**Kick-off: room delivery robot for hotels**

Hotels want night staff to stop carrying towels, parcels and meals upstairs. We will build an indoor delivery robot. Staff load it and enter a room number on its touchscreen. It drives there, opens one compartment for the guest, and returns to its dock. Plan for 2,000 a year.

**Load**
- Two separately locked compartments, each of at least 25 litres and 10 kg. One must take an item 260 mm tall.
- Two litres of spilt drink must stay in the compartment on level floor.
- Powered doors open within 4 s, push with no more than 75 N, and stay locked without power.

**Size**
- Drives through a 550 mm gap and turns on the spot within a 700 mm circle.
- At most 1,100 mm tall and 70 kg empty.

**Driving, fully laden**
- 1.3 m/s, ramps of 1 in 10, lift sills standing 10 mm proud, 20 mm floor clearance.
- From full speed it stops within 1 m on polished floor (friction 0.4), and before a stair edge.
- In a bump at 0.1 m/s, no hard part may touch a person.
- A 50 N push at the top must not topple it, even empty.

**Power**
- 7.5 hours per charge; 25.6 V system, 360 W rated load.
- Our existing dock meets the robot's back with sprung fingers 124 and 148 mm above the floor, standing 20 mm out from the dock's face. It charges at 6 A. Allow 25 mm of sideways error.

**Safety and service**
- A stop control that works without software. Staff must be able to roll a stopped or dead robot away.
- A wheel or the battery is changed without taking the upper body off.
- Indoors, 5 to 40 °C, wiped with a damp cloth.

We assemble and test in house. Our suppliers cover sheet metal, machining, castings, extrusions, plastics, rubber, springs, finishing, circuit boards and cable looms.

---

**What the corridor asks for**

I take 63 kg empty, so 83 kg laden, or 814 N. On a 1 in 10 ramp that needs 81 N, plus about 16 N of rolling resistance: 97 N. Stopping within 1 m on a floor with friction 0.4 depends on how much of that weight the driven tyres carry. Grip is therefore the first problem.

**Turning on the spot**

Two driven wheels stand midway along the body, with a castor near each corner. The outline over its rubber edge is 434 by 510 mm and sweeps a 600 mm circle. With the axle 170 mm further back, two castors would do, but the front corners would sweep about 900 mm.

Six wheels fixed to one frame would leave the driven pair hanging at the foot of a ramp. The castors are 336 mm apart, so on a 1 in 10 ramp the floor drops 8.4 mm below the middle wheels, and rises as much at the crest. The wheels get 11.5 mm of travel down and 15 mm up.

**Grip that changes little with pull**

A trailing arm is the usual suspension. With a 100 mm arm pivoted 80 mm up, a pull of 63 N would change the tyre's load by 63 × 80 / 100 = 50 N, up one way and down the other. Instead each wheel's axle is clamped in an aluminium slider on two upright 12 mm posts, where pull changes the load only through the bushes' friction.

Two springs of 4.4 N/mm, squeezed by 13 mm, give 114 N. The wheel and slider weigh 44 N. Each tyre thus carries 158 N, and the pair can pull 316 × 0.4 = 126 N against the 97 N needed. At the foot of the ramp the load falls to 158 − 8.8 × 8.4 = 84 N a tyre, or 67 N of pull. Just past the foot, the front castors and the driven wheels stand on the slope with some 490 N, so the robot needs 49 + 16 = 65 N.

The bought hub motors are rated 5 N m each. The ramp asks 97 × 0.07 / 2 = 3.4 N m. Their spring-applied brakes hold 6 N m; parking on the ramp takes 2.8 N m. At 205 rpm a 140 mm wheel runs at 1.5 m/s.

**Two doors that pass each other**

A side-hinged door would swing some 400 mm into the corridor and need closing. An upper door that slides up would reach 947 + 295 = 1,242 mm, over the height limit. So the upper door slides down and the lower one slides up, in two layers. The lower door's face lies 13 mm inside the outline; the upper door with its ribs and screw heads takes just under 11 mm, which leaves about 2 mm between them.

The doors wrap round the front corners, so their rails and belts can stand beside the compartments. Each door has a belt on both sides, joined by one line of shafts. With one belt, only the moulded panel would make the far side follow.

A 24 V worm gearmotor gives 0.65 N m. At the pulley's 11.5 mm radius, 50 N takes 0.57 N m. Lifting the heavier door, 1.6 kg with its carriers, takes 16 N plus friction. A hardware current limit holds the belts' pull to 50 N. On the way down the heavier door's own weight adds to that, so it can push with 66 N. The worm locks the door without power.

A bare door would lay that push on a hand through a hard plastic edge. So soft sponge rubber, 4 mm high, lies along the foot of both doors and the head of the upper one. The gaps left to the sill and the cap are 2 and 1.5 mm, so even squashed flat the rubber opens a slot of 6 mm at most, too narrow for a finger. A door that stalls short of its end sensor reverses.

**Frame**

A 6 mm steel pan, bent into a well, carries the castors, the posts and the battery low down. Pillars hold a 5 mm aluminium deck above it. The tower stands on four spacers, which leaves a slot for the lidar to look out.

Each front upright is one 8 mm aluminium plate that holds rails, bearings, idlers and end sensors, so one cutting program and one drilling jig set their positions. In steel the pair would weigh 11 kg more and bring the robot to 74 kg. Laser-cut and bent parts suit 2,000 a year and need no press tools.

**Covers and compartments**

The covers are moulded ABS with 3 mm walls. Vacuum-formed sheet could give the outline, but not the ribs, bosses and screw wells. Side skins plug into rubber grommets. The compartments are polypropylene tubs, each with a lift-out tray whose rim stands about 20 mm above its floor.

**Seeing, stopping and being pushed**

Braking laden gives 126 / 83 = 1.5 m/s², so 0.74 m from 1.5 m/s. Two range sensors look down through the lidar slot and meet the floor about 0.9 m ahead of the front castors. That leaves 0.1 s to react to a stair. So the wheel driver is set to hold it to the 1.3 m/s asked, which cuts braking to 0.56 m and leaves 0.26 s.

A rubber safety edge stands 10 mm proud round the foot. It switches after 1.5 mm and has 8.5 mm left. From 0.1 m/s the robot brakes in 3.3 mm, which leaves about 50 ms for the electronics.

One contact of the stop button drops the relay that feeds wheels and doors. The other cuts the brake coils. A key switch lifts the brakes, fed if need be by a 0.7 Ah reserve pack; at 0.6 A holding current that lasts about an hour.

**Power and wiring**

The 360 W load draws 14 A from a 25.6 V, 25 Ah lithium iron phosphate pack rated at 40 A. Two brass bars, 80 mm long, meet the dock. Nothing electric moves with a door. Each base shell is wired on the bench and has one plug. Leads for the tower cross the lidar gap at the back.

**Building and servicing**

Castors, electronics and sliders go on the pan, then the deck closes it. Wheels and battery enter from below. The tower follows with its motors and rails, then shelves, belts, tubs, doors and cap; shells and skins come last. A wheel comes out downward after four screws, with both base shells off to free its lead. The battery leaves downward once its hatch and the two bars that carry it are off.

**Check against the brief**

- Volume, 2,000 a year: met by the choice of processes; not costed.
- Compartments: met, about 38 and 29 litres over the trays. The upper opening clears 288 mm above the open door's rubber, which stands 3 mm higher than the tray's rim.
- 10 kg each: met; a 3 mm shelf sags under 1 mm.
- Spill: met standing on the level, about 2.5 litres; missed in full braking, which tilts the drink by 1.5 / 9.81 × 411 = 63 mm from end to end, over the 20 mm rim. A deeper or baffled tray has to be worked out.
- Doors: met on time, 2.7 s, and locked by the worm; the push of 66 N is calculated and, with the reversing, to be tested.
- Gap, turning circle, height: met, at 434, 600 and 986 mm.
- Mass: 63 kg estimated, to be weighed.
- Speed and ramp: met, 1.3 m/s as limited, and 126 N against 97 N on the slope; its foot, with 67 N against 65 N, isn't shown, as friction in the sliders' bushes can eat up the difference. Softer springs, squeezed further, must be worked out for it, then tested.
- Floor clearance: met, 25 mm.
- Lift sill of 10 mm: missed from rest when laden on polished floor. Pushing two loaded castors up it takes about 250 × 0.93 = 230 N, a friction of 0.73. Springs that press harder would help, but would take weight off the castors that keep the robot upright; larger castors would have to stand closer together to swivel clear of the skirt. From rest the driven tyres need a friction of 0.6 as well, so the robot is programmed to take sills at 0.5 m/s, to be tested. It then carries 83 × 0.5² / 2 = 10 J, of which the blow on the edge may cost nearly half; lifting two castors takes 250 × 0.01 = 2.5 J and the driven wheels, after a stretch to regain speed, 2 × (158 + 8.8 × 5) × 0.01 = 4 J. A robot halted against a sill can only back off for another run, so the miss is open: castors or springs, and the driven wheels too, must change until it climbs from rest.
- Stopping: met on braking distance, 0.74 m, or 0.56 m from 1.3 m/s; the stair stop has little margin: the delays of sensor, computer and driver must be added up against its 0.26 s, and the stop is to be tested.
- Bump at 0.1 m/s: to be tested.
- 50 N push: to be tested. Empty and pushed from behind, the rear castors lift at about 45 N and the robot leans on its wheel springs; I estimate it goes over near 75 N. Pushed sideways, the castors lift sooner, at about 300 × 125 / 986 = 38 N; the push that topples it that way must be calculated before release.
- Running time: 640 Wh × 0.85 / 72 W = 7.6 h; the mean draw is an estimate, to be summed load by load and tested.
- Rated load and dock: met; the bars are flat and unbroken for 26 mm either side of centre, where their screw holes begin.
- Stop control and rolling away: met in the circuit, to be tested.
- Wheel and battery: met, the tower stays on.
- Temperature and wiping: to be tested.

Weak spots that must be put right: no sensor sees an overhanging table top, the doors have no hand release, and the stop button sits only 160 mm above the floor, so people must bend to reach it. The top cap has only 10 mm free inside its front edge and must be raised there, within the 1,100 mm allowed, for a depth camera that looks ahead and down for table tops across the robot's full width, and a second stop button in series with the first; how far the cap must rise, and how the button's leads come down to the base, has to be worked out. With the power off, a keyed hand release between worm and shaft must free a caught hand; how a freed door is kept from dropping has to be worked out.

The model below has none of these changes yet. All hold up its release: people could be hurt, and the robot must get into lifts.

design.py (build123d, millimetres) builds the pieces and their assembly, and ends with product, the parts list, where each made piece names the folder of its shop programs. Its other words: bodies: what moves as one, the first standing still; joins: how the copies of a body hold; joints: a tree, each at 0 in the pose drawn; stops: copies that meet at the end of a range; couples: gears, screws, belts and cables; rolls: how it runs on the floor; springs: their two ends; order: each copy with the way it comes from, and how far; show: about six seconds of the product at work; along: threaded on before the wire is fixed; carries: the load of its use; yearly: how many are made in a year; spec: the ratings, loads, sizes and flows of such a product; drives: what moves each axis; tools: tool points with their payload; harnesses: wires and cables with their ends, holds and runs, cut to length. Part 1 of 4:

FILE: design.py
"""Hotel room delivery robot: two compartments behind sliding doors, on a base with two sprung drive wheels and four castors.

The robot faces -y, so its left side is +x. Covers are drawn about the point on the floor between the drive wheels.
"""

import math
from collections import namedtuple
from functools import cache

from build123d import *


LEFT, RIGHT, BACK, FRONT, UP, DOWN = (1, 0, 0), (-1, 0, 0), (0, 1, 0), (0, -1, 0), (0, 0, 1), (0, 0, -1)
BOTH = (1, -1)
ON, UNDER = (Align.CENTER, Align.CENTER, Align.MIN), (Align.CENTER, Align.CENTER, Align.MAX)
PITCH = {3: 0.5, 4: 0.7, 5: 0.8, 6: 1.0, 10: 1.5}
CLEAR = {3: 3.4, 4: 4.5, 5: 5.5, 6: 6.6, 10: 10.5}
CLINCH = {3: (4.2, 6.3, 1.5), 4: (5.4, 7.9, 2)}  # clinch nuts: hole, body and height
CHAMFER = 0.5
Fold = namedtuple("Fold", "plane path t radii")  # a bent sheet: its middle line, thickness and inner radii

# Outline
HALF_W, HALF_D, CORNER = 205, 245, 75
CORNER_Y = HALF_D - CORNER
WALL, RIB = 3, 1.6
ROOT_R, BOSS_ROOT_R, SEAT_R = WALL / 2, WALL / 4, 1  # inside corners of mouldings: between walls, at a boss, round a screw's head
DRAFT, SHUT_OFF = 0.6, 3  # lean of moulded walls, and of edges along which cavity and core meet
BULGE = 2  # the base widens toward its seam, for draft

# Base shells
SKIRT_Z, BASE_TOP, SEAM_Y, BASE_BLEND = 27, 220, 26, 4.5
TUCK = [(SKIRT_Z, 5), (34, 5), (39, 1.5), (45, 0)]  # height and inset of the skirt's foot
SLOT_END, SLOT_TOP, SLOT_WALL_X = -128, 241, HALF_W - 9  # the slot's back wall ends where the top's leaning edge begins
GROOVE_Y, GROOVE_Z, GROOVE_DEPTH, REAR_TOP = 47, 199, 14, 223
LAMP_Z, LAMP_H, LAMP_X, LAMP_END = 165, 18, (76, 200), -184
STOP_Z, DISH_D, DISH_FLOOR_D, DISH_DEPTH = 160, 56, 40, 26
SONAR_Z, SONAR_PITCH, SONAR_D = 200, 27, 14
GRILLE_X, GRILLE_Z, GRILLE_PITCH = 172, 42, 7
EDGE_PROUD, EDGE_Z = 10, (-2, 7)  # the dark edge round the skirt leads every hard part
EDGE_SWITCH, EDGE_WEB = 1.5, 1
SIDE_SCREW_Y, SIDE_SCREW_Z, SIDE_HOLE_D = 12, (54, 197), 5
SONAR_Y, SONAR_SCREWS, REAR_SONAR_Z, EDGE_LEAD_X = -234, 60, 76, 44
LAMP_BOARD, LAMP_BOARD_X, LAMP_BOARD_Y = (76, 34), 120, 224
LAMP_SCREWS, LAMP_SCREW_Z = 56, 146
LUG_Y, LUG_T, LUG_SCREWS = 215, 2.5, 40
REAR_SCREW_X, REAR_SCREW_Y, REAR_SCREW_Z = 48, 222, 181
CONTACT, CONTACT_Z, CONTACT_SCREWS, SLEEVE_D = (80, 12, 6), (148, 124), 56, 6
SWITCH_Z, SWITCH_D, SWITCH_PANEL, SWITCH_TABS = 172, 23, 2.3, 7
NOOK_Y, NOOKS = HALF_D - 7, [(92, 114, 158), (34, 140, 187)]  # floor of the recess; width, bottom and top round contacts and switch

# Tower covers
SILL_TOP, SILL_BLEND, SKIN_Z, SKIN_FRONT = 260, 10, (224, 922), -172
SCOOP, SCOOP_AT = (60, 28, 2), (-30, 243)
SKIN_BACK, SKIN_TAB_Z = 213, (280, 560, 840)
KEY_Y, KEY_Z, KEY_D, KEY_FLATS = 66, 263, 19, 16  # the key switch in the right skin, in a standard 19 mm double-D hole
SKIN_VENT, SKIN_VENT_PITCH = (4, 10), 30
SKIN_RIB_Y, SKIN_RIB_Z = range(-122, 160, 55), range(286, 910, 69)
SKIN_RIB_H, SKIN_RIB_LOW, SKIN_RIB_STEP = 11, 8, -60  # lower before the step, where the upper carrier passes
STIFFENER, STIFFENER_Y, STIFFENER_Z = (SKIN_RIB_LOW, 20, 1), -140, (256, 916)
TAPE_T, TAPE_W = 0.5, 15  # foam tape under the stiffener
PEG_D, GROMMET_D, PEG_EAR = 8, 12, 28
PEGS = [(SKIN_RIB_Y[i], SKIN_RIB_Z[k]) for i, rows in ((0, (1, 7, 9)), (3, (1, 4, 7, 9))) for k in rows]
COVER_SCREW_X, COVER_SCREW_Z = 156, (340, 585, 880)
DOOR_BOSS, DOOR_GAP, JAMB_TOP = 4, 1.5, 315
SOFT_LIP = 4  # height of the sponge rubber along the doors' edges
DOOR_RIB_H, DOOR_RIB_DRAFT, DOOR_RIB_PITCH, DOOR_RIB_COLUMNS = 7, 1.5, (38, 30), 6
STEP_X, STEP_DROP = (182, 196), 22  # the upper door's top edge steps down at both corners
CAP_Z, RIM_Z, CREST_Z, CREST_Y = 923, 962, 986, 60
CROWN_X, FLANK_X, SHOULDER_R, FLANK_BLEND = 126, 176, 40, 15
SCREEN, SCREEN_Y, SCREEN_Z, SCREEN_TILT = (222, 140, 2), -42, 978.3, 3
DISPLAY, GASKET, GASKET_T, GASKET_GAP, SCREEN_SCREWS = (236, 152, 7), (230, 148, 4), 1.5, 1, (245, 100)
EYE_Y, EYE_Z, EYE_D = -198, 965.6, 14
CAP_SCREWS = (368, 280)

# Chassis
PAN_T, PAN_Z, BAY_Z = 6, 39, 102  # top of the well's floor and of the two bays
WELL_FRONT, WELL_BACK, WELL_X = -88, 92, 122
PAN = Fold(Plane.YZ, [(y, z - PAN_T / 2) for y, z in ((-HALF_D, BAY_Z), (WELL_FRONT - PAN_T / 2, BAY_Z), (WELL_FRONT - PAN_T / 2, PAN_Z),
                                                       (WELL_BACK + PAN_T / 2, PAN_Z), (WELL_BACK + PAN_T / 2, BAY_Z), (HALF_D, BAY_Z))], PAN_T, [8] * 4)
PAN_INSET, WHEEL_WELL_Y, AXLE_WAY_X, AXLE_WAY_Y, WAY_CORNER = 16, (-106, 110), 90, (-24, 24), 3
PAN_BREAK = 0.3  # the underside's cut edges, which a hand meets, are broken by this much
PLATE_T, DECK_Z, DECK_FRONT, DECK_INSET = 5, 202, -140, 21
DECK_TOP = DECK_Z + PLATE_T
PILLAR_FLATS, SPACER_D, END_THREAD, PILLARS = 14, 16, (6, 16), [(s * 148, y) for y in (-115, 203) for s in BOTH]  # thread: size and depth
WHEEL_D, WHEEL_W, TRACK = 140, 44, 340
AXLE_Z, AXLE_D, AXLE_FLATS, AXLE_L = WHEEL_D / 2, 16, 14, 76
BRAKE_D, BRAKE_L = 88, 22
AXLE_CAP, AXLE_CAP_SCREWS, AXLE_CAP_THREAD, CLAMP_GAP = (30, 44, 8), (18, 28), (5, 14), 0.5
AXLE_SLOT, AXLE_SEAT, SADDLE_Z = AXLE_D + 0.1, AXLE_Z + AXLE_FLATS / 2, AXLE_Z - AXLE_FLATS / 2 + CLAMP_GAP
# The body stands on its four castors. Each drive wheel slides upright on two posts, so its pull doesn't change its load:
# two springs and its own weight press it down with 158 N, and 9 N more for each mm that it rises
SLIDER, SLIDER_X, SLIDER_TOP, SLIDER_NOTCH = (30, 100), 109, 156, 42
POST_D, POST_PLAY, POST_PITCH = 12, 0.03, 72  # f7
SLIDERS = [(s * SLIDER_X, 0) for s in BOTH]
POSTS = [(x, k * POST_PITCH / 2) for x, y in SLIDERS for k in BOTH]
BUSH_D, BUSH_L, BUSH_FLANGE, BUSH_FLANGE_D = 14, 12, 1, 20
SPRING_D, SPRING_WIRE, SPRING_COILS, SPRING_FREE, SPRING_L = 26, 2.5, 7, 59, DECK_Z - SLIDER_TOP
WHEEL_STOP_D, BUMP_STOP_L, DROOP_STOP_L = 18, 30, 12
BUMP, DROOP = SPRING_L - BUSH_FLANGE - BUMP_STOP_L, SADDLE_Z - BUSH_FLANGE - DROOP_STOP_L - PAN_Z
DAMPER_Z, DAMPER_D, DAMPER_L, DAMPER_ROD, DAMPER_THREAD, DAMPER_STUDS = 112, 15, 68, 6, (5, 10), (8, 13)
CASTOR_X, CASTOR_Y = 125, 168
CASTORS = [(s * CASTOR_X, y) for y in (-CASTOR_Y, CASTOR_Y) for s in BOTH]
CASTOR_D, CASTOR_W, CASTOR_H, CASTOR_TRAIL, CASTOR_THREAD = 75, 50, BAY_Z - PAN_T, 24, (10, 18)
BATTERY, BATTERY_PLAY, PAD, PAD_T = (128, 158, 165), 1, (30, 90, 3), 6
BATTERY_Y, BATTERY_Z = WELL_BACK - BATTERY_PLAY - BATTERY[1] / 2, PAN_Z - PAN_T
LEAD_WAY = (52, 48, 6)
BAR, BAR_PITCH, BAR_SCREWS = (196, 20, 4), 104, 180
HATCH, HATCH_TONGUE, HATCH_SCREWS, SINK_D = (166, 174, 4), (70, 80), (148, BAR_PITCH), 9  # countersinks for ISO 10642 M4
STRIP = Fold(Plane.XZ, [(-2, 46 - DECK_TOP), (-2, 2), (-62, 2)], 4, [4])
STRIP_W, STRIP_SCREWS = 48, [(-40, s * 14) for s in BOTH]
REAR_BRACKET = Fold(Plane.YZ, [(-26, -1), (-1, -1), (-1, -30)], 2, [2])
REAR_BRACKET_SCREWS = [(s * 7, -17) for s in BOTH]
LIDAR_Y, LIDAR_W, LIDAR_D, LIDAR_H, LIDAR_SCREWS = -180, 56, 50, 38, 46
LIDAR_BRACKET_T, LIDAR_BRACKET_SCREWS = 3, [(s * 24, 64) for s in BOTH]

# Tower frame
FLOOR_Z, ROOF_Z, ROOF_T, FRAME_INSET = 244, 946, 3, 12
FLOOR_TOP, ROOF_TOP = FLOOR_Z + PLATE_T, ROOF_Z + ROOF_T
BAY_X, UPRIGHT_T, UPRIGHT_Y = 162, 8, (-193, 32)  # inner face, thickness and edges of the front uprights
FACE_X, UPRIGHT_X = BAY_X + UPRIGHT_T, BAY_X + UPRIGHT_T / 2
UPRIGHT_SCREW_Y = (-182, -112, -3)
UPRIGHT_WINDOW, UPRIGHT_WINDOW_AT = (168, 98, 12), (-76, 840)
SECTION, PANEL_Y, PANEL_T = 20, 208, 2
SECTION_X, SECTION_Y, PANEL_BACK = BAY_X + SECTION / 2, PANEL_Y - SECTION / 2, PANEL_Y + PANEL_T
FRAME_SCREWS = [(s * x, y) for s in BOTH for x, y in [*((UPRIGHT_X, y) for y in UPRIGHT_SCREW_Y), (SECTION_X, SECTION_Y)]]
PANEL_SCREW_Z = (310, 510, 710, 910)
LINER_W, LINER_DEPTH, LINER_CORNER, LINER_FLANGE = 314, 399, 16, 346
Liner = namedtuple("Liner", "floor height below above")  # inside floor and height, and the flange beyond them
LOWER_LINER, UPPER_LINER = LINERS = Liner(307, 245, 46, 30), Liner(617, 323, 34, 5)
LINER_SCREW_IN, LINER_LAMP_DOWN = 40, 30
LINER_Y, BROW_DROP, BROW_GAP = UPRIGHT_Y[0] - WALL, 8, 3  # the liners' mouths; how far the brow's ends turn down, and its room behind the door's lip
TRAY_W, TRAY_Y, TRAY_T, TRAY_FALL = 302, (-22, 394), 2.5, 0.5  # from the liner's mouth; the floor falls toward the back
TRAY_FLOOR, TRAY_RIM, TRAY_SCREW_Z, TRAY_RIBS = 12, 32, 22, (40, 7)
SHELF_W, SHELF_Y, SHELF_T = 320, (-188, 206), 3
SHELF_SCREWS = [(s * 153, y) for s in BOTH for y in (-165, 170)]
BEARER, BEARER_SCREW_Y, BEARER_THREAD = (20, 10), (-140, -8, SECTION_Y), (4, 12)
SHELF_Z = [liner.floor - WALL for liner in LINERS]
BEARER_Z = [z - SHELF_T - BEARER[1] / 2 for z in SHELF_Z]

# Door drives
SHAFT_Z, SHAFT_D, SHAFT_FLAT, SHAFT_FLAT_L, SHAFT_X = 275, 8, 7, 12, (32.5, 190.5)
SHAFT_GROUND = SHAFT_D - 0.01  # g6: a half shaft slides in through its bearing
BEARING_D, BEARING_W, BEARING_FLANGE = 16, 5, 1.1  # F688ZZ
BEARING_SEAT = BEARING_D - 0.01  # N7, as aluminium grows more than the ring
BELT_PITCH, BELT_W, BELT_TEETH, PULLEY_TEETH = 3, 9, 357, 24  # HTD 3M
PULLEY_R = PULLEY_TEETH * BELT_PITCH / math.tau
BELT_SPAN, BELT_X = (BELT_TEETH - PULLEY_TEETH) * BELT_PITCH / 2, 176.6
BELT_BACK, BELT_LAND, BELT_TOOTH = 0.8, 0.38, 1.15
PULLEY_X, PULLEY_W, PULLEY_HUB = FACE_X + 0.5, 12.7, 7.5
IDLER_Z, IDLER_BORE, ECCENTRIC, ECCENTRIC_L, ECCENTRIC_HEAD = SHAFT_Z + BELT_SPAN, 10, 1.5, 13.5, (14, 3.5)
ECCENTRIC_D, ECCENTRIC_HOLE, ECCENTRIC_FLATS = IDLER_BORE - 0.05, 4.2, 12
RAIL_L, RAIL_Z, RAIL_PITCH, RAIL_HOLES = 385, 562, 25, 16  # MGN12
RAIL_SCREW_Z = [RAIL_Z + (k - (RAIL_HOLES - 1) / 2) * RAIL_PITCH for k in range(0, RAIL_HOLES, 3)]
CARRIAGE_L, CARRIAGE_H, CARRIAGE_SCREWS = 45.4, 13, 20
CARRIER_X, CARRIER_T, CARRIER_H = FACE_X + CARRIAGE_H, 2, 80
CARRIER_END, CARRIER_PLAY = 100, 1.5  # x of its end behind the door, and how far its slots let it shift among the ribs
DOOR_SCREWS, GRIP_SCREWS, GRIP_L = (224, 60), 15, 27
BUFFER_D, BUFFER_OFF = 10, -12
END_SENSOR_SCREWS = [(s * 4.5, -6) for s in BOTH]
GEARBOX_W, MOTOR_L, MOTOR_SCREW_Y, MOTOR_SCREW_Z, MOTOR_FOOT_X = 33, 102, (-13, 35), 15, 34
MOTOR_BRACKET = Fold(Plane.XZ, [(42, FLOOR_TOP - SHAFT_Z + 1), (GEARBOX_W / 2 + 1, FLOOR_TOP - SHAFT_Z + 1), (GEARBOX_W / 2 + 1, 22)], 2, [2])
COUPLING_X, COUPLING_SCREWS = 32, 12
# inset from the outline, depth of the lip, edges, carriage height when shut, travel, then y of shaft, gripped belt run, rail and sensors
Door = namedtuple("Door", "name inset lip edge bottom top ride travel shaft run rail sensor")
LOWER, UPPER = DOORS = (Door("lower", 13, 5, -171, 266, 575, 416, 290, -160, -160 + PULLEY_R, -120, -94),
                        Door("upper", 0, 8, -173.5, 561, 943, 707, -295, 14, 14 - PULLEY_R, -48, -22))
CARRIER_IN = WALL + DOOR_BOSS + CARRIER_T / 2
CARRIER_PASS = CARRIER_X + 7  # the upper carrier's middle, between the lower carrier's screws and the skin's ribs
CARRIER_TAILS = {LOWER: [(CARRIER_X + 1, -86)],
                 UPPER: [(HALF_W - CARRIER_IN, -165), (CARRIER_PASS, -153), (CARRIER_PASS, -80), (CARRIER_X + 1, -67), (CARRIER_X + 1, 18)]}
CARRIERS = {door: Fold(Plane.XY, [(CARRIER_END, door.inset + CARRIER_IN - HALF_D), (HALF_W - door.inset - CARRIER_IN, door.inset + CARRIER_IN - HALF_D), *tail],
                       CARRIER_T, [CORNER - door.inset - CARRIER_IN - 1] + [2] * (len(tail) - 1)) for door, tail in CARRIER_TAILS.items()}
GUARD_T, GUARD_Y, GUARD_EDGE, GUARD_TAB_X = 1, LOWER.shaft - 15, CARRIER_X - DOOR_GAP, PULLEY_X + PULLEY_W + 1.5
GUARD = Fold(Plane.XY, [(FACE_X + GUARD_T / 2, UPRIGHT_Y[0] + 0.5), (FACE_X + GUARD_T / 2, GUARD_Y), (GUARD_TAB_X, GUARD_Y), (GUARD_TAB_X, GUARD_Y + 30)], GUARD_T, [1, 1])
GUARD_Z, GUARD_L, GUARD_TAB, GUARD_TAB_IN = SHAFT_Z + BELT_SPAN / 2, BELT_SPAN + 28, 14, 9.5
GUARD_SCREWS = [(GUARD_Y - 11, z) for z in (-240, 0, 240)]

# Electrics
BOARD_T, BOARD_EDGE, BOARD_CORNER, STANDOFF = 1.6, 5, 2, 10
POWER_BOARD, POWER_BOARD_AT = (150, 100), (-62, 165)
DOOR_BOARD, DOOR_BOARD_AT = (110, 80), (-90, 105)
Unit = namedtuple("Unit", "size at screws")  # a boxed unit on a 3 mm foot plate
DRIVER = Unit((130, 80, 31), (0, -174, BAY_Z), (142, 60))
COMPUTER = Unit((100, 50, 48), (66, 155, BAY_Z), (84, 62))
RESERVE = Unit((44, 55, 48), (-162, 151, BAY_Z), (32, 65))
TABLET = Unit((110, 76, 16), (0, 120, ROOF_TOP), (122, 60))
FOOT_T = 3
SENSOR_SCREWS = 28
CLIFF_X, CLIFF_Y, CLIFF_WINDOW = 60, 222, (14, 24, 3)  # 84 from the swivels, whose wheels sweep 66
CLIFFS = [Pos(s * CLIFF_X, y, BAY_Z) for y in (-CLIFF_Y, CLIFF_Y) for s in BOTH]
# Two rangers look down through the lidar slot and meet the floor 0.9 m before the front castors
RANGER_X, RANGER_Y, RANGER_UP, RANGER_DIP, RANGER_SPLAY = 66, -118, 17, 16, 10
RANGER_T, RANGER_W, RANGER_LEG, RANGER_FOOT_Y = 3, 40, 27, 14
RANGER_BRACKET = Fold(Plane.YZ, [tuple(Vector(0, RANGER_LEG).rotate(Axis.Z, RANGER_DIP) + Vector(0, RANGER_T / 2))[:2], (0, RANGER_T / 2), (21, RANGER_T / 2)], RANGER_T, [3])
RANGER_WINDOW, RANGER_WINDOW_Y = (20, 78, 5), -72
KEY_HOLE, KEY_HOLE_D = (-112, 168), 16
FAN_X, SPEAKER_X, VENT_Z, FAN_SCREWS, SPEAKER_SCREWS = -95, 100, 575, 50, 42
FLOOR_HOLE, FLOOR_SLOT, TRIM_WALL = (40, 150), (100, 44), 1.5
UPRIGHT_HOLE, UPRIGHT_SLOT = ((LOWER.sensor + UPPER.sensor) / 2, FLOOR_TOP + 20), (84, 22)


def facing(point, way):
    """A place whose z points along way."""
    return Plane(origin=point, z_dir=way).location


def corners(width, depth, about=(0, 0)):
    return [(about[0] + i * width / 2, about[1] + k * depth / 2) for i in BOTH for k in BOTH]


def board_holes(size, about=(0, 0)):
    return corners(size[0] - 2 * BOARD_EDGE, size[1] - 2 * BOARD_EDGE, about)


def rise(length, angle=DRAFT):
    return length * math.tan(math.radians(angle))


def wall_x(y):
    """The inside of the front shell's side wall."""
    return HALF_W - WALL + BULGE * (CORNER_Y + y) / (CORNER_Y + SEAM_Y)


def travel_ends(door):
    return sorted((door.ride, door.ride + door.travel))


def buffer_heights(door):
    return [z + s * (CARRIAGE_L + BUFFER_D) / 2 for z, s in zip(travel_ends(door), (-1, 1))]


def sensor_heights(door):
    """The left sensor sees the carrier's top edge arrive, the right one its bottom edge."""
    low, high = travel_ends(door)
    return high + 28, low - 40


HALF_TURNS = (Location(), Rot(0, 0, 180))  # left, right
STRIP_TURN = -math.degrees(math.atan(BULGE / (CORNER_Y + SEAM_Y)))
STRIP_X = wall_x(SIDE_SCREW_Y)
STRIPS = [Pos(s * STRIP_X, SIDE_SCREW_Y, DECK_TOP) * Rot(0, 0, s * STRIP_TURN) * turn for s, turn in zip(BOTH, HALF_TURNS)]
REAR_BRACKETS = [Pos(s * REAR_SCREW_X, REAR_SCREW_Y, DECK_Z) for s in BOTH]
LIDAR_AT = Pos(0, LIDAR_Y, DECK_Z)
SONARS = [turn * Pos(0, SONAR_Y, z) for turn, z in zip(HALF_TURNS, (SONAR_Z, REAR_SONAR_Z))]
RANGER_BRACKETS = [Pos(s * RANGER_X, RANGER_Y, FLOOR_TOP) * Rot(0, 0, s * RANGER_SPLAY) for s in BOTH]
RANGER_FEET = [(s * SENSOR_SCREWS / 2, RANGER_FOOT_Y) for s in BOTH]
RANGER_SEAT = Pos(0, 0, RANGER_T / 2) * Rot(RANGER_DIP, 0, 0) * Pos(0, RANGER_T / 2, RANGER_UP) * Rot(-90, 0, 0)
SCREEN_AT = Pos(0, SCREEN_Y, SCREEN_Z) * Rot(SCREEN_TILT, 0, 0)


def spots(places, points):
    """Where points of placed pieces lie in plan."""
    return [tuple((place * Pos(*point)).position)[:2] for place in places for point in points]


BAY_SCREWS = [hole for unit in (DRIVER, COMPUTER, RESERVE) for hole in corners(*unit.screws, unit.at)] + spots(CLIFFS, [(s * SENSOR_SCREWS / 2, 0) for s in BOTH])


# Shared forms

def plan(inset, z=0, bulge=0):
    """The robot's rounded outline, drawn in by inset."""
    with BuildSketch(Plane.XY.offset(z)) as outline:
        RectangleRounded(2 * (HALF_W - inset), 2 * (HALF_D - inset), CORNER - inset)
        if bulge:
            x = HALF_W - inset
            Polygon((x, -CORNER_Y), (x + bulge, SEAM_Y), (x, CORNER_Y), (-x, CORNER_Y), (-x - bulge, SEAM_Y), (-x, -CORNER_Y), align=None)
    return outline.sketch


def column(inset, z0, z1, bulge=0, taper=0):
    with BuildPart() as body:
        extrude(plan(inset, z0, bulge), amount=z1 - z0, taper=taper)
    return body.part


def block(x=(-300, 300), y=(-300, 300), z=(-100, 1100)):
    """All that lies between the given limits."""
    with BuildPart() as body:
        with Locations((x[0], y[0], z[0])):
            Box(x[1] - x[0], y[1] - y[0], z[1] - z[0], align=Align.MIN)
    return body.part


def across(y):
    """A sketch plane with x to the left and z up; it faces the front."""
    return Plane.XZ.offset(-y)


def sloped(y, z, angle):
    return Plane(Pos(0, y, z) * Rot(angle, 0, 0))


def boss(d, length, taper=1):
    """A drafted post, d across at z = 0 and wider below."""
    with BuildPart() as post:
        Cone(d / 2 + rise(length, taper), d / 2, length, align=UNDER)
    return post.part


def pilot(depth, d=2.45, taper=DRAFT):
    """A cored hole below z = 0; as it stands, for a 2.9 thread-forming screw."""
    return boss(d, depth, -taper)


def round_posts(room, posts, radius=ROOT_R):
    """The inside of a moulding less the posts that stand in it, with their roots rounded."""
    with BuildPart() as hollow:
        add(room)
        add(posts, mode=Mode.SUBTRACT)
        fillet(hollow.edges(Select.NEW), radius)
    return hollow.part


def tap_drill(d):
    return round(d - PITCH[d], 1)


def tap_drill_depth(d, depth):
    return depth + 3 * PITCH[d]


def tapped(d, depth):
    """A blind thread below z = 0, with its tap drill."""
    core, floor = tap_drill(d) / 2, tap_drill_depth(d, depth)
    with BuildPart() as hole:
        with BuildSketch(Plane.XZ):
            Polygon((0, 0), (0, -floor - rise(core, 31)), (core, -floor), (core, -depth), (d / 2, -depth), (d / 2, 0), align=None)
        revolve()
    return hole.part


def folded(fold, width):
    """Sheet bent along a fold's path, width wide about its plane."""
    path = [Vector(p) for p in fold.path]
    sides = [Vector(0, 0, 1).cross(b - a).normalized() for a, b in zip(path, path[1:])]
    mitres = [sides[0], *((a + b) / (1 + a.dot(b)) for a, b in zip(sides, sides[1:])), sides[-1]]
    skins = {s: [p + m * (s * fold.t / 2) for p, m in zip(path, mitres)] for s in BOTH}
    with BuildPart() as sheet:
        with BuildSketch(fold.plane) as section:
            Polygon(*skins[-1], *skins[1][::-1], align=None)
            for k, radius in enumerate(fold.radii):
                for s in BOTH:
                    inner = s * sides[k].cross(sides[k + 1]).Z > 0
                    fillet(section.vertices().sort_by_distance(skins[s][k + 1])[0], radius if inner else radius + fold.t)
        extrude(amount=width / 2, both=True)
    return sheet.part


# Base covers

@cache
def base_body(inset, top=250):
    """The base's outer form with its tucked foot, drawn in by inset."""
    with BuildPart() as body:
        loft([plan(inset + tuck, z, BULGE) for z, tuck in TUCK[1:]], ruled=True)
        add(column(inset + TUCK[0][1], SKIRT_Z, TUCK[1][0], BULGE))
        add(column(inset, TUCK[-1][0], top, BULGE))
    return body.part


def lamp_window(grow=0):
    with BuildPart() as window:
        with BuildSketch(across(LAMP_END)):
            with Locations((sum(LAMP_X) / 2, 0)):
                RectangleRounded(LAMP_X[1] - LAMP_X[0] + 2 * grow, LAMP_H + 1 + 2 * grow, 6 + grow)
        extrude(amount=CORNER, taper=DRAFT)
    return window.part


LENSES = [Pos(0, 0, LAMP_Z) * turn * Rot(0, flip, 0) for turn in HALF_TURNS for flip in (0, 180)]
LAMP_BOARDS = [turn * Pos(s * LAMP_BOARD_X, BOARD_T - LAMP_BOARD_Y, LAMP_SCREW_Z) * Rot(90, 0, 0) for turn in HALF_TURNS for s in BOTH]


def dish(grow):
    """The hollow that guards the stop button."""
    with BuildPart() as hollow:
        with Locations(facing((0, -HALF_D, STOP_Z), BACK)):
            Cone(DISH_D / 2 + grow, DISH_FLOOR_D / 2 + 0.7 * grow, DISH_DEPTH + grow, align=ON)
        fillet(hollow.edges().group_by(Axis.Y)[-1], 2 + grow)
    return hollow.part


def lug_section(*outline):
    """A lug from the side, rounded into a strip of the wall."""
    with BuildSketch() as section:
        Polygon(*outline, align=None)
        with Locations((WALL / 2 - HALF_D, -LUG_T / 2)):
            Rectangle(WALL, 4 * LUG_T)
        fillet(section.vertices().group_by(Axis.X)[1].sort_by(Axis.Y)[1:3], ROOT_R)
    return section.sketch


@cache
def shell_lug():
    """Holds either end of the base under the pan."""
    with BuildPart() as lug:
        with BuildSketch(Plane.YZ):
            with Locations((0, CASTOR_H)):
                add(lug_section((-HALF_D, 0), (-HALF_D, -LUG_T), (8 - LUG_Y, 0.4 - LUG_T), (8 - LUG_Y, -0.4)))
        extrude(amount=LUG_SCREWS / 2, both=True)
        with BuildSketch(*(Plane.YZ.offset(s * LUG_SCREWS / 2) for s in BOTH)):  # flat seats for the screws
            with Locations((0, CASTOR_H)):
                add(lug_section((-HALF_D, 0.2), (-HALF_D, -LUG_T - 0.3), (-4 - LUG_Y, -LUG_T), (8 - LUG_Y, -LUG_T), (8 - LUG_Y, 0), (-12 - LUG_Y, 0)))
        extrude(amount=5.5, both=True)
        with BuildSketch(Plane.XY.offset(CASTOR_H)):
            with Locations([(s * LUG_SCREWS / 2, 8 - LUG_Y) for s in BOTH]):
                SlotCenterToCenter(18, CLEAR[4], rotation=90)
        extrude(amount=-WALL, mode=Mode.SUBTRACT)
        add(base_body(WALL - 1), mode=Mode.INTERSECT)
    return lug.part


def sonar_seats(sonar):
    return [sonar * facing((s * SONAR_SCREWS / 2, 0, 0), BACK) for s in BOTH]


def lamp_seats(turn):
    return [turn * facing((s * LAMP_BOARD_X + k * LAMP_SCREWS / 2, -LAMP_BOARD_Y, LAMP_SCREW_Z), BACK) for s in BOTH for k in BOTH]


def shell_bosses(end):
    """For the lamp boards and the ultrasonic pair in the front (0) or rear (1) shell."""
    with BuildPart() as bosses:
        with Locations(lamp_seats(HALF_TURNS[end]) + sonar_seats(SONARS[end])):
            add(boss(6, HALF_D - LAMP_BOARD_Y))
    return bosses.part


def shell_pilots(end):
    with BuildPart() as pilots:
        with Locations(lamp_seats(HALF_TURNS[end])):
            add(pilot(15.5))
        with Locations(sonar_seats(SONARS[end])):
            add(pilot(8))
    return pilots.part


@cache
def front_body(inset):
    with BuildPart() as body:
        add(base_body(inset))
        split(bisect_by=sloped(-HALF_D, BASE_TOP - inset, DRAFT), keep=Keep.BOTTOM)
        split(bisect_by=across(SEAM_Y - 0.2))
        fillet([e for e in body.faces().sort_by(Axis.Z)[-1].edges() if e.center().Y < 0], BASE_BLEND - inset)
        add(dish(inset), mode=Mode.SUBTRACT)
        fillet(body.faces().sort_by(Axis.Y)[0].inner_wires().edges(), BASE_BLEND - inset)
    return body.part


def open_top():
    """The front shell's top is open behind the lidar slot, and round the lidar, which passes as the shell slides on.
    Both openings widen toward the seam."""
    back, r = SLOT_END + WALL, LIDAR_D / 2 + 2
    tangent = Vector(0, LIDAR_Y) + Vector(r, 0).rotate(Axis.Z, -SHUT_OFF)
    with BuildPart() as opening:
        with BuildSketch(Plane.XY.offset(DECK_TOP)):
            with Locations((0, LIDAR_Y)):
                Circle(r)
            for x, y in ((tangent.X, tangent.Y), (SLOT_WALL_X, back)):
                wide = x + rise(SEAM_Y - y, SHUT_OFF)
                Polygon((-x, y), (x, y), (wide, SEAM_Y), (-wide, SEAM_Y), align=None)
        extrude(amount=2 * (SLOT_TOP - DECK_TOP))
    return opening.part


def slot_wall():
    """The front shell's top turns up into the back wall of the lidar slot."""
    outer, inner = ([*((y, BASE_TOP - inset + rise(HALF_D + y)) for y in (SLOT_END - WALL, SLOT_END + inset)), (SLOT_END + inset, SLOT_TOP - 0.5)] for inset in (0, WALL))
    with BuildPart() as wall:
        with BuildSketch(Plane.YZ) as section:
            Polygon(*inner, *outer[::-1], align=None)
            for corner, radius in ((outer[1], ROOT_R), (inner[1], ROOT_R + WALL)):
                fillet(section.vertices().sort_by_distance(corner)[0], radius)
        extrude(amount=SLOT_WALL_X, both=True)
    return wall.part


def make_front_shell():
    with BuildPart() as shell:
        add(front_body(0))
        add(round_posts(front_body(WALL), shell_bosses(0), BOSS_ROOT_R), mode=Mode.SUBTRACT)
        add(shell_pilots(0), mode=Mode.SUBTRACT)
        add(block((-SLOT_WALL_X, SLOT_WALL_X), (SLOT_END - WALL, SLOT_END + WALL), (DECK_TOP, SLOT_TOP)), mode=Mode.SUBTRACT)
        add(slot_wall())
        add(open_top(), mode=Mode.SUBTRACT)
        add(shell_lug())
        with Locations(LENSES[:2]):
            add(lamp_window(), mode=Mode.SUBTRACT)
        with BuildSketch(across(-200)):
            with Locations((0, STOP_Z)):
                Circle(8.1)  # panel hole for a 16 mm button, IEC 60947-5-1
            with Locations([(s * SONAR_PITCH / 2, SONAR_Z) for s in BOTH]):
                Circle(SONAR_D / 2 + 0.25)
            with Locations((GRILLE_X, GRILLE_Z)):
                with GridLocations(GRILLE_PITCH, 0, 4, 1):
                    RectangleRounded(4.5, 11, 1.5)
        extrude(amount=50, mode=Mode.SUBTRACT)
        with BuildSketch(Plane.YZ):
            with Locations([(SIDE_SCREW_Y, z) for z in SIDE_SCREW_Z]):
                Circle(SIDE_HOLE_D / 2)
        extrude(amount=HALF_D, both=True, mode=Mode.SUBTRACT)
    return shell.part


def nook(grow):
    """The recess that keeps the charging contacts and the main switch inside the outline."""
    with BuildPart() as hollow:
        with BuildSketch(across(NOOK_Y - grow)) as floor:
            for width, low, high in NOOKS:
                with Locations((0, (low + high) / 2)):
                    RectangleRounded(width + 1.6 * grow, high - low + 1.6 * grow, 8 + grow)
            fillet([floor.vertices().sort_by_distance((s * NOOKS[1][0] / 2, NOOKS[0][2]))[0] for s in BOTH], 10 - grow)
        extrude(amount=NOOK_Y - HALF_D - 1, taper=-10)
        fillet(hollow.edges().group_by(Axis.Y)[0], ROOT_R + grow)
    return hollow.part


@cache
def rear_body(inset):
    with BuildPart() as groove:
        add(block(y=(GROOVE_Y - inset, 300)))
        add(column(GROOVE_DEPTH + inset, 0, 1100, BULGE), mode=Mode.SUBTRACT)
        split(bisect_by=sloped(GROOVE_Y, GROOVE_Z - inset, -DRAFT))
        free = [face for axis, ends in ((Axis.X, (0, -1)), (Axis.Y, (-1,)), (Axis.Z, (-1,))) for k in ends for face in groove.faces().group_by(axis)[k]]
        fillet(groove.edges() - ShapeList(free).edges(), ROOT_R + inset)  # where its ledge, wall and ends meet
    with BuildPart() as body:
        add(base_body(inset, REAR_TOP))
        split(bisect_by=across(SEAM_Y + 0.3), keep=Keep.BOTTOM)
        add(groove.part, mode=Mode.SUBTRACT)
        ledge = body.faces().sort_by_distance((0, HALF_D - GROOVE_DEPTH / 2, GROOVE_Z - inset))[0]
        lip = ledge.edges().sort_by(Axis.Y)[-1]
        fillet(lip, BASE_BLEND - inset)
        add(nook(inset), mode=Mode.SUBTRACT)
        fillet(body.faces().sort_by(Axis.Y)[-1].inner_wires().edges(), BASE_BLEND - inset)
    return body.part


REAR_WELLS = [facing((s * REAR_SCREW_X, REAR_SCREW_Y, REAR_SCREW_Z), FRONT) for s in BOTH]
COVER_WELLS = [facing((s * COVER_SCREW_X, PANEL_BACK, z), FRONT) for s in BOTH for z in COVER_SCREW_Z]


def wells(seats, wall=0.0):
    """Sunk screw seats: their outside, or what lies wall inside it."""
    with BuildPart() as cup:
        add(boss(16 - 2 * wall, 40))
        fillet(cup.edges().sort_by(Axis.Z)[-1], SEAT_R + (WALL - wall) / 2)
    with BuildPart() as cups:
        with Locations([seat * Pos(0, 0, -wall) for seat in seats]):
            add(cup.part)
    return cups.part


def make_rear_shell():
    with BuildPart() as shell:
        add(rear_body(0))
        add(round_posts(round_posts(rear_body(WALL), wells(REAR_WELLS)), shell_bosses(1), BOSS_ROOT_R), mode=Mode.SUBTRACT)
        add(wells(REAR_WELLS, WALL), mode=Mode.SUBTRACT)
        add(shell_pilots(1), mode=Mode.SUBTRACT)
        add(shell_lug(), rotation=(0, 0, 180))
        with Locations(LENSES[2:]):
            add(lamp_window(), mode=Mode.SUBTRACT)
        with BuildSketch(Plane.XY.offset(TUCK[-1][0] + 0.5)):  # leads its side walls onto the shell strips
            Polygon((STRIP_X + 1.2, SEAM_Y), (STRIP_X - 0.3, SEAM_Y + 17), (0.3 - STRIP_X, SEAM_Y + 17), (-1.2 - STRIP_X, SEAM_Y), align=None)
        extrude(amount=BASE_TOP, mode=Mode.SUBTRACT)
        with Locations(facing((0, NOOK_Y - SWITCH_PANEL, SWITCH_Z), BACK)):  # thinner, for the switch's wings
            add(boss(SWITCH_D + 4, 1, 45), mode=Mode.SUBTRACT)
        with BuildSketch(across(HALF_D)):
            with Locations((0, SWITCH_Z)):
                Circle(SWITCH_D / 2)
            with Locations([(s * CONTACT_SCREWS / 2, z) for s in BOTH for z in CONTACT_Z]):
                Circle(SLEEVE_D / 2 + 0.15)
            with Locations([(s * SONAR_PITCH / 2, REAR_SONAR_Z) for s in BOTH]):
                Circle(SONAR_D / 2 + 0.25)
            with Locations([(s * REAR_SCREW_X, REAR_SCREW_Z) for s in BOTH]):
                Circle(2.5)
        extrude(amount=30, mode=Mode.SUBTRACT)
    return shell.part


def make_corner_lens():
    with BuildPart() as flange:  # bonded to the inside of the shell
        add(column(WALL, -LAMP_H / 2 - 4, LAMP_H / 2 + 4))
        add(block((LAMP_X[0] - 4, HALF_W), (-HALF_D, LAMP_END)), mode=Mode.INTERSECT)
    with BuildPart() as lens:
        add(column(0, -LAMP_H, LAMP_H))
        add(lamp_window(-0.2), mode=Mode.INTERSECT)
        add(flange.part)
        add(column(WALL + 1.5, -LAMP_H, LAMP_H), mode=Mode.SUBTRACT)
        add(column(2, -LAMP_H, LAMP_H) & lamp_window(-2.2), mode=Mode.SUBTRACT)
    return lens.part


# Tower covers

SILL_SCREWS = [(x, -211) for x in (-110, 0, 110)]
SILL_WELLS = [facing((x, y, FLOOR_TOP), DOWN) for x, y in SILL_SCREWS]


def sill_body(inset, taper=1):
    with BuildPart() as body:
        add(column(inset, SLOT_TOP, SILL_TOP - inset, taper=taper))
        fillet(body.edges().group_by(Axis.Z)[-1], SILL_BLEND - inset)
    return body.part


def make_sill():
    with BuildPart() as sill:
        add(sill_body(0))
        add(round_posts(sill_body(WALL), wells(SILL_WELLS)), mode=Mode.SUBTRACT)
        add(wells(SILL_WELLS, WALL), mode=Mode.SUBTRACT)
        split(bisect_by=across(SKIN_FRONT - 1))
        with BuildSketch():  # round the lower liner's flange
            RectangleRounded(LINER_FLANGE + 6, 2 * (WALL + 2 - UPRIGHT_Y[0]), 3)
            with Locations(SILL_SCREWS):
                Circle(2.5)
        extrude(amount=SILL_TOP, mode=Mode.SUBTRACT)
    return sill.part


def door_face(door, inset, y, step_r=0):
    """A door as seen from the front, drawn in by inset."""
    low, high = door.bottom + inset, door.top - inset
    half = [(HALF_D, low), (HALF_D, high)]
    if door is UPPER:
        half[1:] = [(HALF_D, high - STEP_DROP), (STEP_X[1] - inset / 2, high - STEP_DROP), (STEP_X[0] - inset / 2, high)]
    with BuildSketch(across(y)) as face:
        Polygon(*half, *((-x, z) for x, z in half[::-1]), align=None)
        if step_r and door is UPPER:
            fillet(face.vertices().filter_by_position(Axis.X, -HALF_W, HALF_W), step_r)
    return face.sketch


def door_block(door, inset, step_r=0):
    """A door's height and steps, before the outline rounds it."""
    with BuildPart() as body:
        loft([door_face(door, inset, door.edge, step_r), door_face(door, inset + rise(CORNER), door.edge - CORNER, step_r)], ruled=True)
    return body.part


def door_body(door, inset, step_r=0):
    with BuildPart() as body:
        add(door_block(door, inset, step_r))
        add(column(door.inset + inset, 0, CREST_Z), mode=Mode.INTERSECT)
    return body.part


def door_crest(door):
    """The line of a door's rib tops in plan: it nears the wall round both corners."""
    return Pos(0, DOOR_RIB_H) * plan(door.inset + WALL)


def door_room(door):
    """What a door's lips leave free behind it."""
    with BuildPart() as room:
        extrude(door_crest(door), amount=CREST_Z)
        add(column(door.inset + door.lip, 0, CREST_Z), mode=Mode.INTERSECT)
    return room.part


def door_ribs(door):
    """Level ribs run through the bosses and round the corners, and upright ones from lip to lip. They are lower under the carriers."""
    inside, (pitch_x, pitch_z) = door.inset + WALL - HALF_D, DOOR_RIB_PITCH
    levels = [z for z in range(door.ride % pitch_z, door.top - pitch_z, pitch_z) if z >= door.bottom + pitch_z - SOFT_LIP]
    with BuildPart() as hoop:
        with BuildSketch(Plane.YZ):
            with Locations((inside - WALL / 2, 0)):
                Trapezoid(RIB, DOOR_RIB_H + WALL / 2, 90 - DOOR_RIB_DRAFT, rotation=-90, align=(Align.CENTER, Align.MIN))
        sweep(path=door_crest(door).wire())
    with BuildPart() as seats:
        add(column(door.inset + WALL + DOOR_BOSS - CARRIER_PLAY, *(door.ride - s * (CARRIER_H / 2 + CARRIER_PLAY) for s in BOTH)))
        add(block(x=(CARRIER_PLAY - CARRIER_END, CARRIER_END - CARRIER_PLAY)), mode=Mode.SUBTRACT)
    with BuildPart() as ribs:
        with BuildSketch(across(inside - WALL / 2)):
            with GridLocations(pitch_x, 0, DOOR_RIB_COLUMNS, 1):
                Rectangle(RIB, door.top, align=(Align.CENTER, Align.MIN))
        extrude(amount=-DOOR_RIB_H - WALL / 2, taper=DOOR_RIB_DRAFT)
        with Locations([(0, 0, z) for z in levels]):
            add(hoop.part)
        add(seats.part, mode=Mode.SUBTRACT)
        add(door_body(door, WALL - 1), mode=Mode.INTERSECT)
    return ribs.part


def door_panel(door):
    inside = door.inset + WALL - HALF_D
    with BuildPart() as hollow:
        add(door_body(door, WALL, WALL))
        wall = hollow.faces().filter_by(GeomType.CYLINDER) + hollow.faces().sort_by(Axis.Y)[:1]
        fillet(wall.edges().filter_by(Axis.Z, reverse=True), ROOT_R)
    with BuildPart() as panel:
        add(door_body(door, 0))
        add(hollow.part, mode=Mode.SUBTRACT)
        add(door_room(door), mode=Mode.SUBTRACT)
        add(door_ribs(door))
        with Locations([facing((x, inside + DOOR_BOSS, z), BACK) for x, z in corners(*DOOR_SCREWS, (0, door.ride))]):
            add(boss(8, DOOR_BOSS))
            Hole(2, 5)
    return panel.part


def make_upper_door():
    return door_panel(UPPER)


def make_lower_door():
    return door_panel(LOWER)


def door_lip(door, side):
    """Sponge rubber as it lies along a door's head (1) or foot (-1), pared down on the slopes of the steps."""
    with BuildPart() as lip:
        add(Pos(0, 0, side * SOFT_LIP) * door_body(door, 0))
        add(door_block(door, 0), mode=Mode.SUBTRACT)
        add(column(door.inset + door.lip, 0, CREST_Z), mode=Mode.SUBTRACT)
    return lip.part


def make_lower_foot_lip():
    return door_lip(LOWER, -1)


def make_upper_foot_lip():
    return door_lip(UPPER, -1)


def make_upper_head_lip():
    return door_lip(UPPER, 1)


def scoop(grow):
    """The finger hollow at the foot of a skin."""
    with BuildPart() as hollow:
        with BuildSketch(Plane.YZ.offset(HALF_W - grow)):
            with Locations(SCOOP_AT):
                SlotOverall(SCOOP[0] + grow / 2, SCOOP[1] + grow / 2)
        extrude(amount=-SCOOP[2], taper=70)
        fillet(hollow.edges().group_by(Axis.X)[0], 15 + grow)
    return hollow.part


def skin_ribs():
    """A grid behind the stiffener and a flange along the top and the foot; the upright ribs bear on the tower floor's edge."""
    (low, high), root, front = SKIN_Z, Plane.YZ.offset(HALF_W - WALL), STIFFENER_Y + STIFFENER[1] / 2 + 0.3
    with BuildPart() as ribs:
        with BuildSketch(root):
            with Locations([(y, (low + high) / 2) for y in SKIN_RIB_Y]):
                Rectangle(RIB, high - low - RIB)
        extrude(amount=-SKIN_RIB_H, taper=DRAFT)
        with BuildSketch(root):
            with Locations(*((front, z) for z in SKIN_RIB_Z), (SKIN_RIB_Y[0] - RIB, low + RIB / 2), (SKIN_FRONT, high - RIB / 2)):
                Rectangle(2 * HALF_D, RIB, align=(Align.MIN, Align.CENTER))
        extrude(amount=-SKIN_RIB_H, taper=DRAFT)
        add(column(WALL / 2, low, high), mode=Mode.INTERSECT)
        add(block((0, HALF_W - WALL - SKIN_RIB_LOW), (-HALF_D, SKIN_RIB_STEP)), mode=Mode.SUBTRACT)
        add(column(FRAME_INSET - 0.5, 0, FLOOR_TOP + WALL), mode=Mode.SUBTRACT)
    return ribs.part


@cache
def make_left_skin():
    low, high = SKIN_Z
    with BuildPart() as skin:
        add(column(0, low, high))
        add(column(WALL, low, high), mode=Mode.SUBTRACT)
        add(skin_ribs())
        add(block((0, HALF_W), (SKIN_FRONT, SKIN_BACK)), mode=Mode.INTERSECT)
        add(block(y=(-HALF_D, SLOT_END), z=(0, SLOT_TOP)), mode=Mode.SUBTRACT)
        add(scoop(WALL))
        add(scoop(0), mode=Mode.SUBTRACT)
        with BuildSketch(Plane.YZ.offset(HALF_W - WALL)):  # jamb that ends the slot beside the lower door
            with Locations((SKIN_FRONT, FLOOR_TOP + WALL)):
                Rectangle(2, JAMB_TOP - FLOOR_TOP - WALL, align=Align.MIN)
        extrude(amount=WALL + DOOR_GAP - LOWER.inset, taper=DRAFT)
        with BuildSketch(Plane.YZ.offset(HALF_W - WALL)):  # cross pegs for the grommets
            with Locations(PEGS):
                Rectangle(14, 2.2)
                Rectangle(2.2, 14)
        extrude(amount=FACE_X + 2 - HALF_W + WALL, taper=DRAFT)
        with BuildSketch(Plane.YZ.offset(FACE_X + 2)):
            with Locations(PEGS):
                SlotOverall(PEG_D, 1.5)
                SlotOverall(PEG_D, 1.5, rotation=90)
        extrude(amount=-UPRIGHT_T)
        with BuildSketch(across(SKIN_BACK)):  # slotted tabs behind the rear panel
            with Locations([(SECTION_X + 4.5, z) for z in SKIN_TAB_Z]):
                Rectangle(27, 20)
            with Locations([(SECTION_X - 7, z) for z in SKIN_TAB_Z]):
                SlotCenterToCenter(16, 5, mode=Mode.SUBTRACT)
        extrude(amount=SKIN_BACK - PANEL_BACK)
    return skin.part


def make_right_skin():
    with BuildPart() as skin:
        mirror(make_left_skin(), about=Plane.YZ)
        with BuildSketch(Plane.YZ.offset(-HALF_W)):
            with Locations((KEY_Y, KEY_Z)):  # double-D hole for a 19 mm key switch
                Circle(KEY_D / 2 + 0.15)
                Rectangle(KEY_FLATS + 0.3, 2 * KEY_D, mode=Mode.INTERSECT)
            with Locations((SCOOP_AT[0], KEY_Z)):
                with GridLocations(SKIN_VENT_PITCH, 0, 3, 1):
                    RectangleRounded(*SKIN_VENT, 1.5)
        extrude(amount=WALL, mode=Mode.SUBTRACT)
    return skin.part


def make_skin_stiffener():
    """A tube taped inside a skin. It bridges the carriers' way, where no peg can stand."""
    depth, width, wall = STIFFENER
    with BuildPart() as tube:
        with BuildSketch():
            RectangleRounded(depth, width, wall)
            Rectangle(depth - 2 * wall, width - 2 * wall, mode=Mode.SUBTRACT)
        extrude(amount=STIFFENER_Z[1] - STIFFENER_Z[0])
    return tube.part


def make_rear_cover():
    with BuildPart() as cover:
        add(column(0, *SKIN_Z))
        add(round_posts(column(WALL, *SKIN_Z), wells(COVER_WELLS)), mode=Mode.SUBTRACT)
        add(block(y=(-300, SKIN_BACK + 1)) - wells(COVER_WELLS), mode=Mode.SUBTRACT)
        add(wells(COVER_WELLS, WALL), mode=Mode.SUBTRACT)
        with Locations(COVER_WELLS):
            Hole(2.75, 2 * WALL)
        with BuildSketch(across(HALF_D)):  # slots for the fan and the loudspeaker
            with Locations((FAN_X, VENT_Z), (SPEAKER_X, VENT_Z)):
                with GridLocations(0, 8, 1, 7):
                    SlotOverall(54, 4)
        extrude(amount=WALL, mode=Mode.SUBTRACT)
    return cover.part


def crown_section(inset):
    """The top's raised band at its crest, with rounded shoulders."""
    top, foot = CREST_Z - inset, RIM_Z - inset - 2
    with BuildSketch(across(CREST_Y)) as section:
        Polygon((FLANK_X, foot), (CROWN_X, top), (-CROWN_X, top), (-FLANK_X, foot), align=None)
        fillet(section.vertices().group_by(Axis.Y)[-1], SHOULDER_R)
    return section.sketch

@cache
def cap_body(inset):
    fall = CREST_Z - RIM_Z + 0.3
    with BuildPart() as crown:  # two arcs that meet at the crest and run out at the rim
        for s in BOTH:
            run = HALF_D - 4.5 - s * CREST_Y
            radius = (run**2 + fall**2) / (2 * fall)
            revolve(crown_section(inset), Axis((0, CREST_Y, CREST_Z - inset - radius), (-s, 0, 0)), math.degrees(math.asin(run / radius)))
        split(bisect_by=Plane.XY.offset(RIM_Z - inset - 0.2))
    with BuildPart() as body:
        add(column(inset, CAP_Z, RIM_Z - inset, taper=1))
        fillet(body.edges().group_by(Axis.Z)[-1], 3.5 - inset)
        add(crown.part)
        fillet(body.faces().filter_by(Plane.XY).sort_by(Axis.Z)[-1].inner_wires().edges(), FLANK_BLEND + inset)
    return body.part


def make_top_cap():
    with BuildPart() as fittings:
        with BuildSketch(Plane.XY.offset(RIM_Z)):  # rim that the screen seals against
            with Locations((0, SCREEN_Y)):
                RectangleRounded(SCREEN[0] + 2 * WALL, SCREEN[1] + 2 * WALL, SCREEN[2] + WALL)
        extrude(amount=CREST_Z - RIM_Z)
        split(bisect_by=Plane(SCREEN_AT))
        with Locations([SCREEN_AT * facing((x, y, -GASKET_GAP - DISPLAY[2]), DOWN) for x, y in corners(*SCREEN_SCREWS)]):
            add(boss(7.5, 20, SCREEN_TILT + 1))
            Hole(2, 4.5)
            add(pilot(10, 3.8, SCREEN_TILT + 1), mode=Mode.SUBTRACT)
        with Locations([SCREEN_AT * facing((x, y, -DISPLAY[2]), DOWN) for x, y in corners(SCREEN[0] - 30, DISPLAY[1] + 4.5)]):  # pegs that locate the screen
            add(boss(3, 14, SCREEN_TILT + 1))
        with Locations([facing((x, y, ROOF_TOP), DOWN) for x, y in corners(*CAP_SCREWS)]):
            add(boss(10, 20))
            Hole(2.5, 10)
        with Locations(facing((0, EYE_Y, EYE_Z - 2), DOWN)):
            add(boss(EYE_D + 5, 10))
        add(cap_body(1), mode=Mode.INTERSECT)
    with BuildPart() as cap:
        add(cap_body(0))
        add(cap_body(WALL), mode=Mode.SUBTRACT)
        extrude(Pos(0, 0, SOFT_LIP) * door_face(UPPER, -DOOR_GAP, SKIN_FRONT), amount=CORNER, mode=Mode.SUBTRACT)
        add(fittings.part)
        with BuildSketch(Plane.XY.offset(RIM_Z)):
            with Locations((0, SCREEN_Y)):
                RectangleRounded(*SCREEN)
            with Locations((0, EYE_Y)):
                Circle(EYE_D / 2 - 2)
        extrude(amount=CREST_Z - RIM_Z, mode=Mode.SUBTRACT)
        with Locations((0, EYE_Y, EYE_Z)):
            Cylinder(EYE_D / 2, 10, align=ON, mode=Mode.SUBTRACT)
    return cap.part


def make_camera_window():
    with BuildPart() as window:
        Cylinder(EYE_D / 2 - 0.15, 1.5, align=ON)
    return window.part


def make_screen_gasket():  # drawn as cut; the screen squeezes it by a third
    with BuildPart() as gasket:
        with BuildSketch():
            RectangleRounded(*GASKET)
            RectangleRounded(*SCREEN, mode=Mode.SUBTRACT)
        extrude(amount=GASKET_T)
    return gasket.part


def make_screen_bracket():
    with BuildPart() as bracket:
        with BuildSketch():
            RectangleRounded(SCREEN_SCREWS[0] + 12, SCREEN_SCREWS[1] + 20, 5)
            with GridLocations(110, 0, 2, 1):
                RectangleRounded(90, 80, 8, mode=Mode.SUBTRACT)
            with GridLocations(*SCREEN_SCREWS, 2, 2):
                Circle(2, mode=Mode.SUBTRACT)
        extrude(amount=2)
    return bracket.part


def liner_body(liner, grow):
    """A compartment's room, grown by a wall. The mouth lies on y = 0, the floor on z = 0."""
    with BuildPart() as body:
        with BuildSketch(Plane(origin=(0, 0, liner.height / 2), x_dir=LEFT, z_dir=BACK)):
            RectangleRounded(LINER_W + 2 * grow, liner.height + 2 * grow, LINER_CORNER + grow)
        extrude(amount=LINER_DEPTH + grow, taper=DRAFT)
        fillet(body.edges().group_by(Axis.Y)[-1], 10 + grow)
    return body.part


def liner_screws(liner):
    """The lower two hold the tray as well."""
    return [(s * UPRIGHT_X, z) for z in (TRAY_SCREW_Z, liner.height - LINER_SCREW_IN) for s in BOTH]


def liner_tub(liner):
    with BuildPart() as tub:
        add(liner_body(liner, WALL))
        add(block((-LINER_FLANGE / 2, LINER_FLANGE / 2), (0, WALL), (-liner.below, liner.height + liner.above)))
        with BuildSketch(Plane.XY.offset(-WALL)):  # runners that lie on the shelf
            with GridLocations(80, 0, 3, 1):
                Rectangle(2, LINER_DEPTH - 15, align=(Align.CENTER, Align.MIN))
        extrude(amount=10)
        add(liner_body(liner, 0), mode=Mode.SUBTRACT)
        with Locations([facing((x, 0, z), FRONT) for x, z in liner_screws(liner)]):
            Hole(2.75, WALL)
        with Locations(facing((0, LINER_DEPTH, liner.height - LINER_LAMP_DOWN), FRONT)):
            Hole(6, WALL)
    return tub.part


def make_lower_liner():
    return liner_tub(LOWER_LINER)


def make_upper_liner():
    """Its ceiling runs on as a brow, which takes a push on the top of the shut door."""
    height = UPPER_LINER.height
    with BuildPart() as brow:
        with BuildSketch(across(0)):
            with Locations((0, height / 2)):
                RectangleRounded(LINER_W + 2 * WALL, height + 2 * WALL, LINER_CORNER + WALL)
                RectangleRounded(LINER_W, height, LINER_CORNER, mode=Mode.SUBTRACT)
            Rectangle(LINER_FLANGE, 2 * (height - BROW_DROP), mode=Mode.SUBTRACT)
        extrude(amount=HALF_D + LINER_Y, taper=DRAFT)
        with Locations((0, BROW_GAP - LINER_Y)):
            add(door_room(UPPER), mode=Mode.INTERSECT)
    with BuildPart() as liner:
        add(liner_tub(UPPER_LINER))
        add(brow.part)
    return liner.part


def tray_body(inset):
    with BuildPart() as body:
        with BuildSketch(Plane.XY.offset(TRAY_RIM)):
            with Locations((0, sum(TRAY_Y) / 2)):
                RectangleRounded(TRAY_W - 2 * inset, TRAY_Y[1] - TRAY_Y[0] - 2 * inset, 12 - inset)
        extrude(amount=-TRAY_RIM, taper=2)
        split(bisect_by=sloped(0, TRAY_FLOOR - TRAY_T + inset, -TRAY_FALL))
        fillet(body.faces().sort_by(Axis.Z)[0].edges(), 5 - inset)
    return body.part


def make_tray():
    """Keeps goods out of the doors' way and holds 2.5 litres of spilt drink. With its two screws slack it lifts out to be washed."""
    with BuildPart() as ribs:
        with BuildSketch(Plane.XY.offset(TRAY_FLOOR)):
            with GridLocations(TRAY_RIBS[0], 0, TRAY_RIBS[1], 1):
                Rectangle(RIB, TRAY_Y[1] - 15, align=(Align.CENTER, Align.MIN))
        extrude(amount=-TRAY_FLOOR - 1, taper=DRAFT)
        split(bisect_by=sloped(0, 0, DRAFT))
    with BuildPart() as ears:  # slotted; they lie on the liner's flange
        with BuildSketch(Plane.XY.offset(TRAY_RIM)):
            Rectangle(LINER_FLANGE, WALL, align=(Align.CENTER, Align.MAX))
        extrude(amount=2 * (TRAY_SCREW_Z - TRAY_RIM), taper=DRAFT)
        with BuildSketch(across(0)):  # flat seats for the screws
            with Locations([(s * UPRIGHT_X, TRAY_RIM) for s in BOTH]):
                Trapezoid(10, TRAY_RIM - TRAY_SCREW_Z + 4, 88, rotation=180, align=(Align.CENTER, Align.MIN))
        extrude(amount=WALL)
        with BuildSketch(across(0)):
            with Locations([(s * UPRIGHT_X, TRAY_SCREW_Z + 2.5) for s in BOTH]):
                Trapezoid(5.5, 14, 88, align=(Align.CENTER, Align.MAX))
        extrude(amount=WALL, mode=Mode.SUBTRACT)
    with BuildPart() as tray:
        add(tray_body(0))
        add(ribs.part)
        add(ears.part)
        add(tray_body(TRAY_T), mode=Mode.SUBTRACT)
    return tray.part


# Chassis

def make_chassis_pan():
    threads = {3: board_holes(POWER_BOARD, POWER_BOARD_AT) + BAY_SCREWS,
               4: [*corners(LUG_SCREWS, 2 * LUG_Y), *corners(BAR_SCREWS, BAR_PITCH, (0, BATTERY_Y)), *corners(*HATCH_SCREWS, (0, BATTERY_Y))]}
    with BuildPart() as pan:
        add(folded(PAN, 2 * HALF_W))
        add(column(PAN_INSET, 0, DECK_Z), mode=Mode.INTERSECT)
        with BuildSketch(across(BATTERY_Y - BATTERY[1] / 2 - BATTERY_PLAY)):  # the battery comes out downward; its opening runs through the rear bend
            RectangleRounded(BATTERY[0] + 2 * BATTERY_PLAY, 2 * (PAN_Z + 28), 3)
        extrude(amount=-HALF_D, mode=Mode.SUBTRACT)
        with BuildSketch(Plane.XY.offset(BAY_Z - 22)):  # way for the battery's leads
            with Locations((0, WELL_BACK)):
                RectangleRounded(*LEAD_WAY)
        extrude(amount=BAY_Z, mode=Mode.SUBTRACT)
        with BuildSketch():
            for x, (front, back) in ((WELL_X, WHEEL_WELL_Y), (AXLE_WAY_X, AXLE_WAY_Y)):  # a wheel, its axle and its cap come out downward
                with Locations([(s * (x + 50), (front + back) / 2) for s in BOTH]):
                    RectangleRounded(100, back - front, WAY_CORNER)
            with Locations(PILLARS + POSTS):
                Circle(CLEAR[6] / 2)
            with Locations(CASTORS):
                Circle(CLEAR[10] / 2)
            with Locations(corners(2 * CLIFF_X, 2 * (HALF_D - PAN_INSET))):
                RectangleRounded(*CLIFF_WINDOW)
            for d, points in threads.items():
                with Locations(points):
                    Circle(d / 2)
        extrude(amount=DECK_Z, mode=Mode.SUBTRACT)
    return pan.part


def make_deck():
    with BuildPart() as deck:
        with BuildSketch():
            add(plan(DECK_INSET))
            split(bisect_by=across(DECK_FRONT), keep=Keep.BOTTOM)
            with Locations((0, 145)):  # hatch over the power board and the computer
                RectangleRounded(250, 90, 15, mode=Mode.SUBTRACT)
            with Locations(PILLARS + POSTS + SLIDERS):
                Circle(CLEAR[6] / 2, mode=Mode.SUBTRACT)
            with Locations(spots(STRIPS, STRIP_SCREWS) + spots(REAR_BRACKETS, REAR_BRACKET_SCREWS) + spots([LIDAR_AT], LIDAR_BRACKET_SCREWS)):
                Circle(2, mode=Mode.SUBTRACT)
        extrude(amount=PLATE_T)
    return deck.part
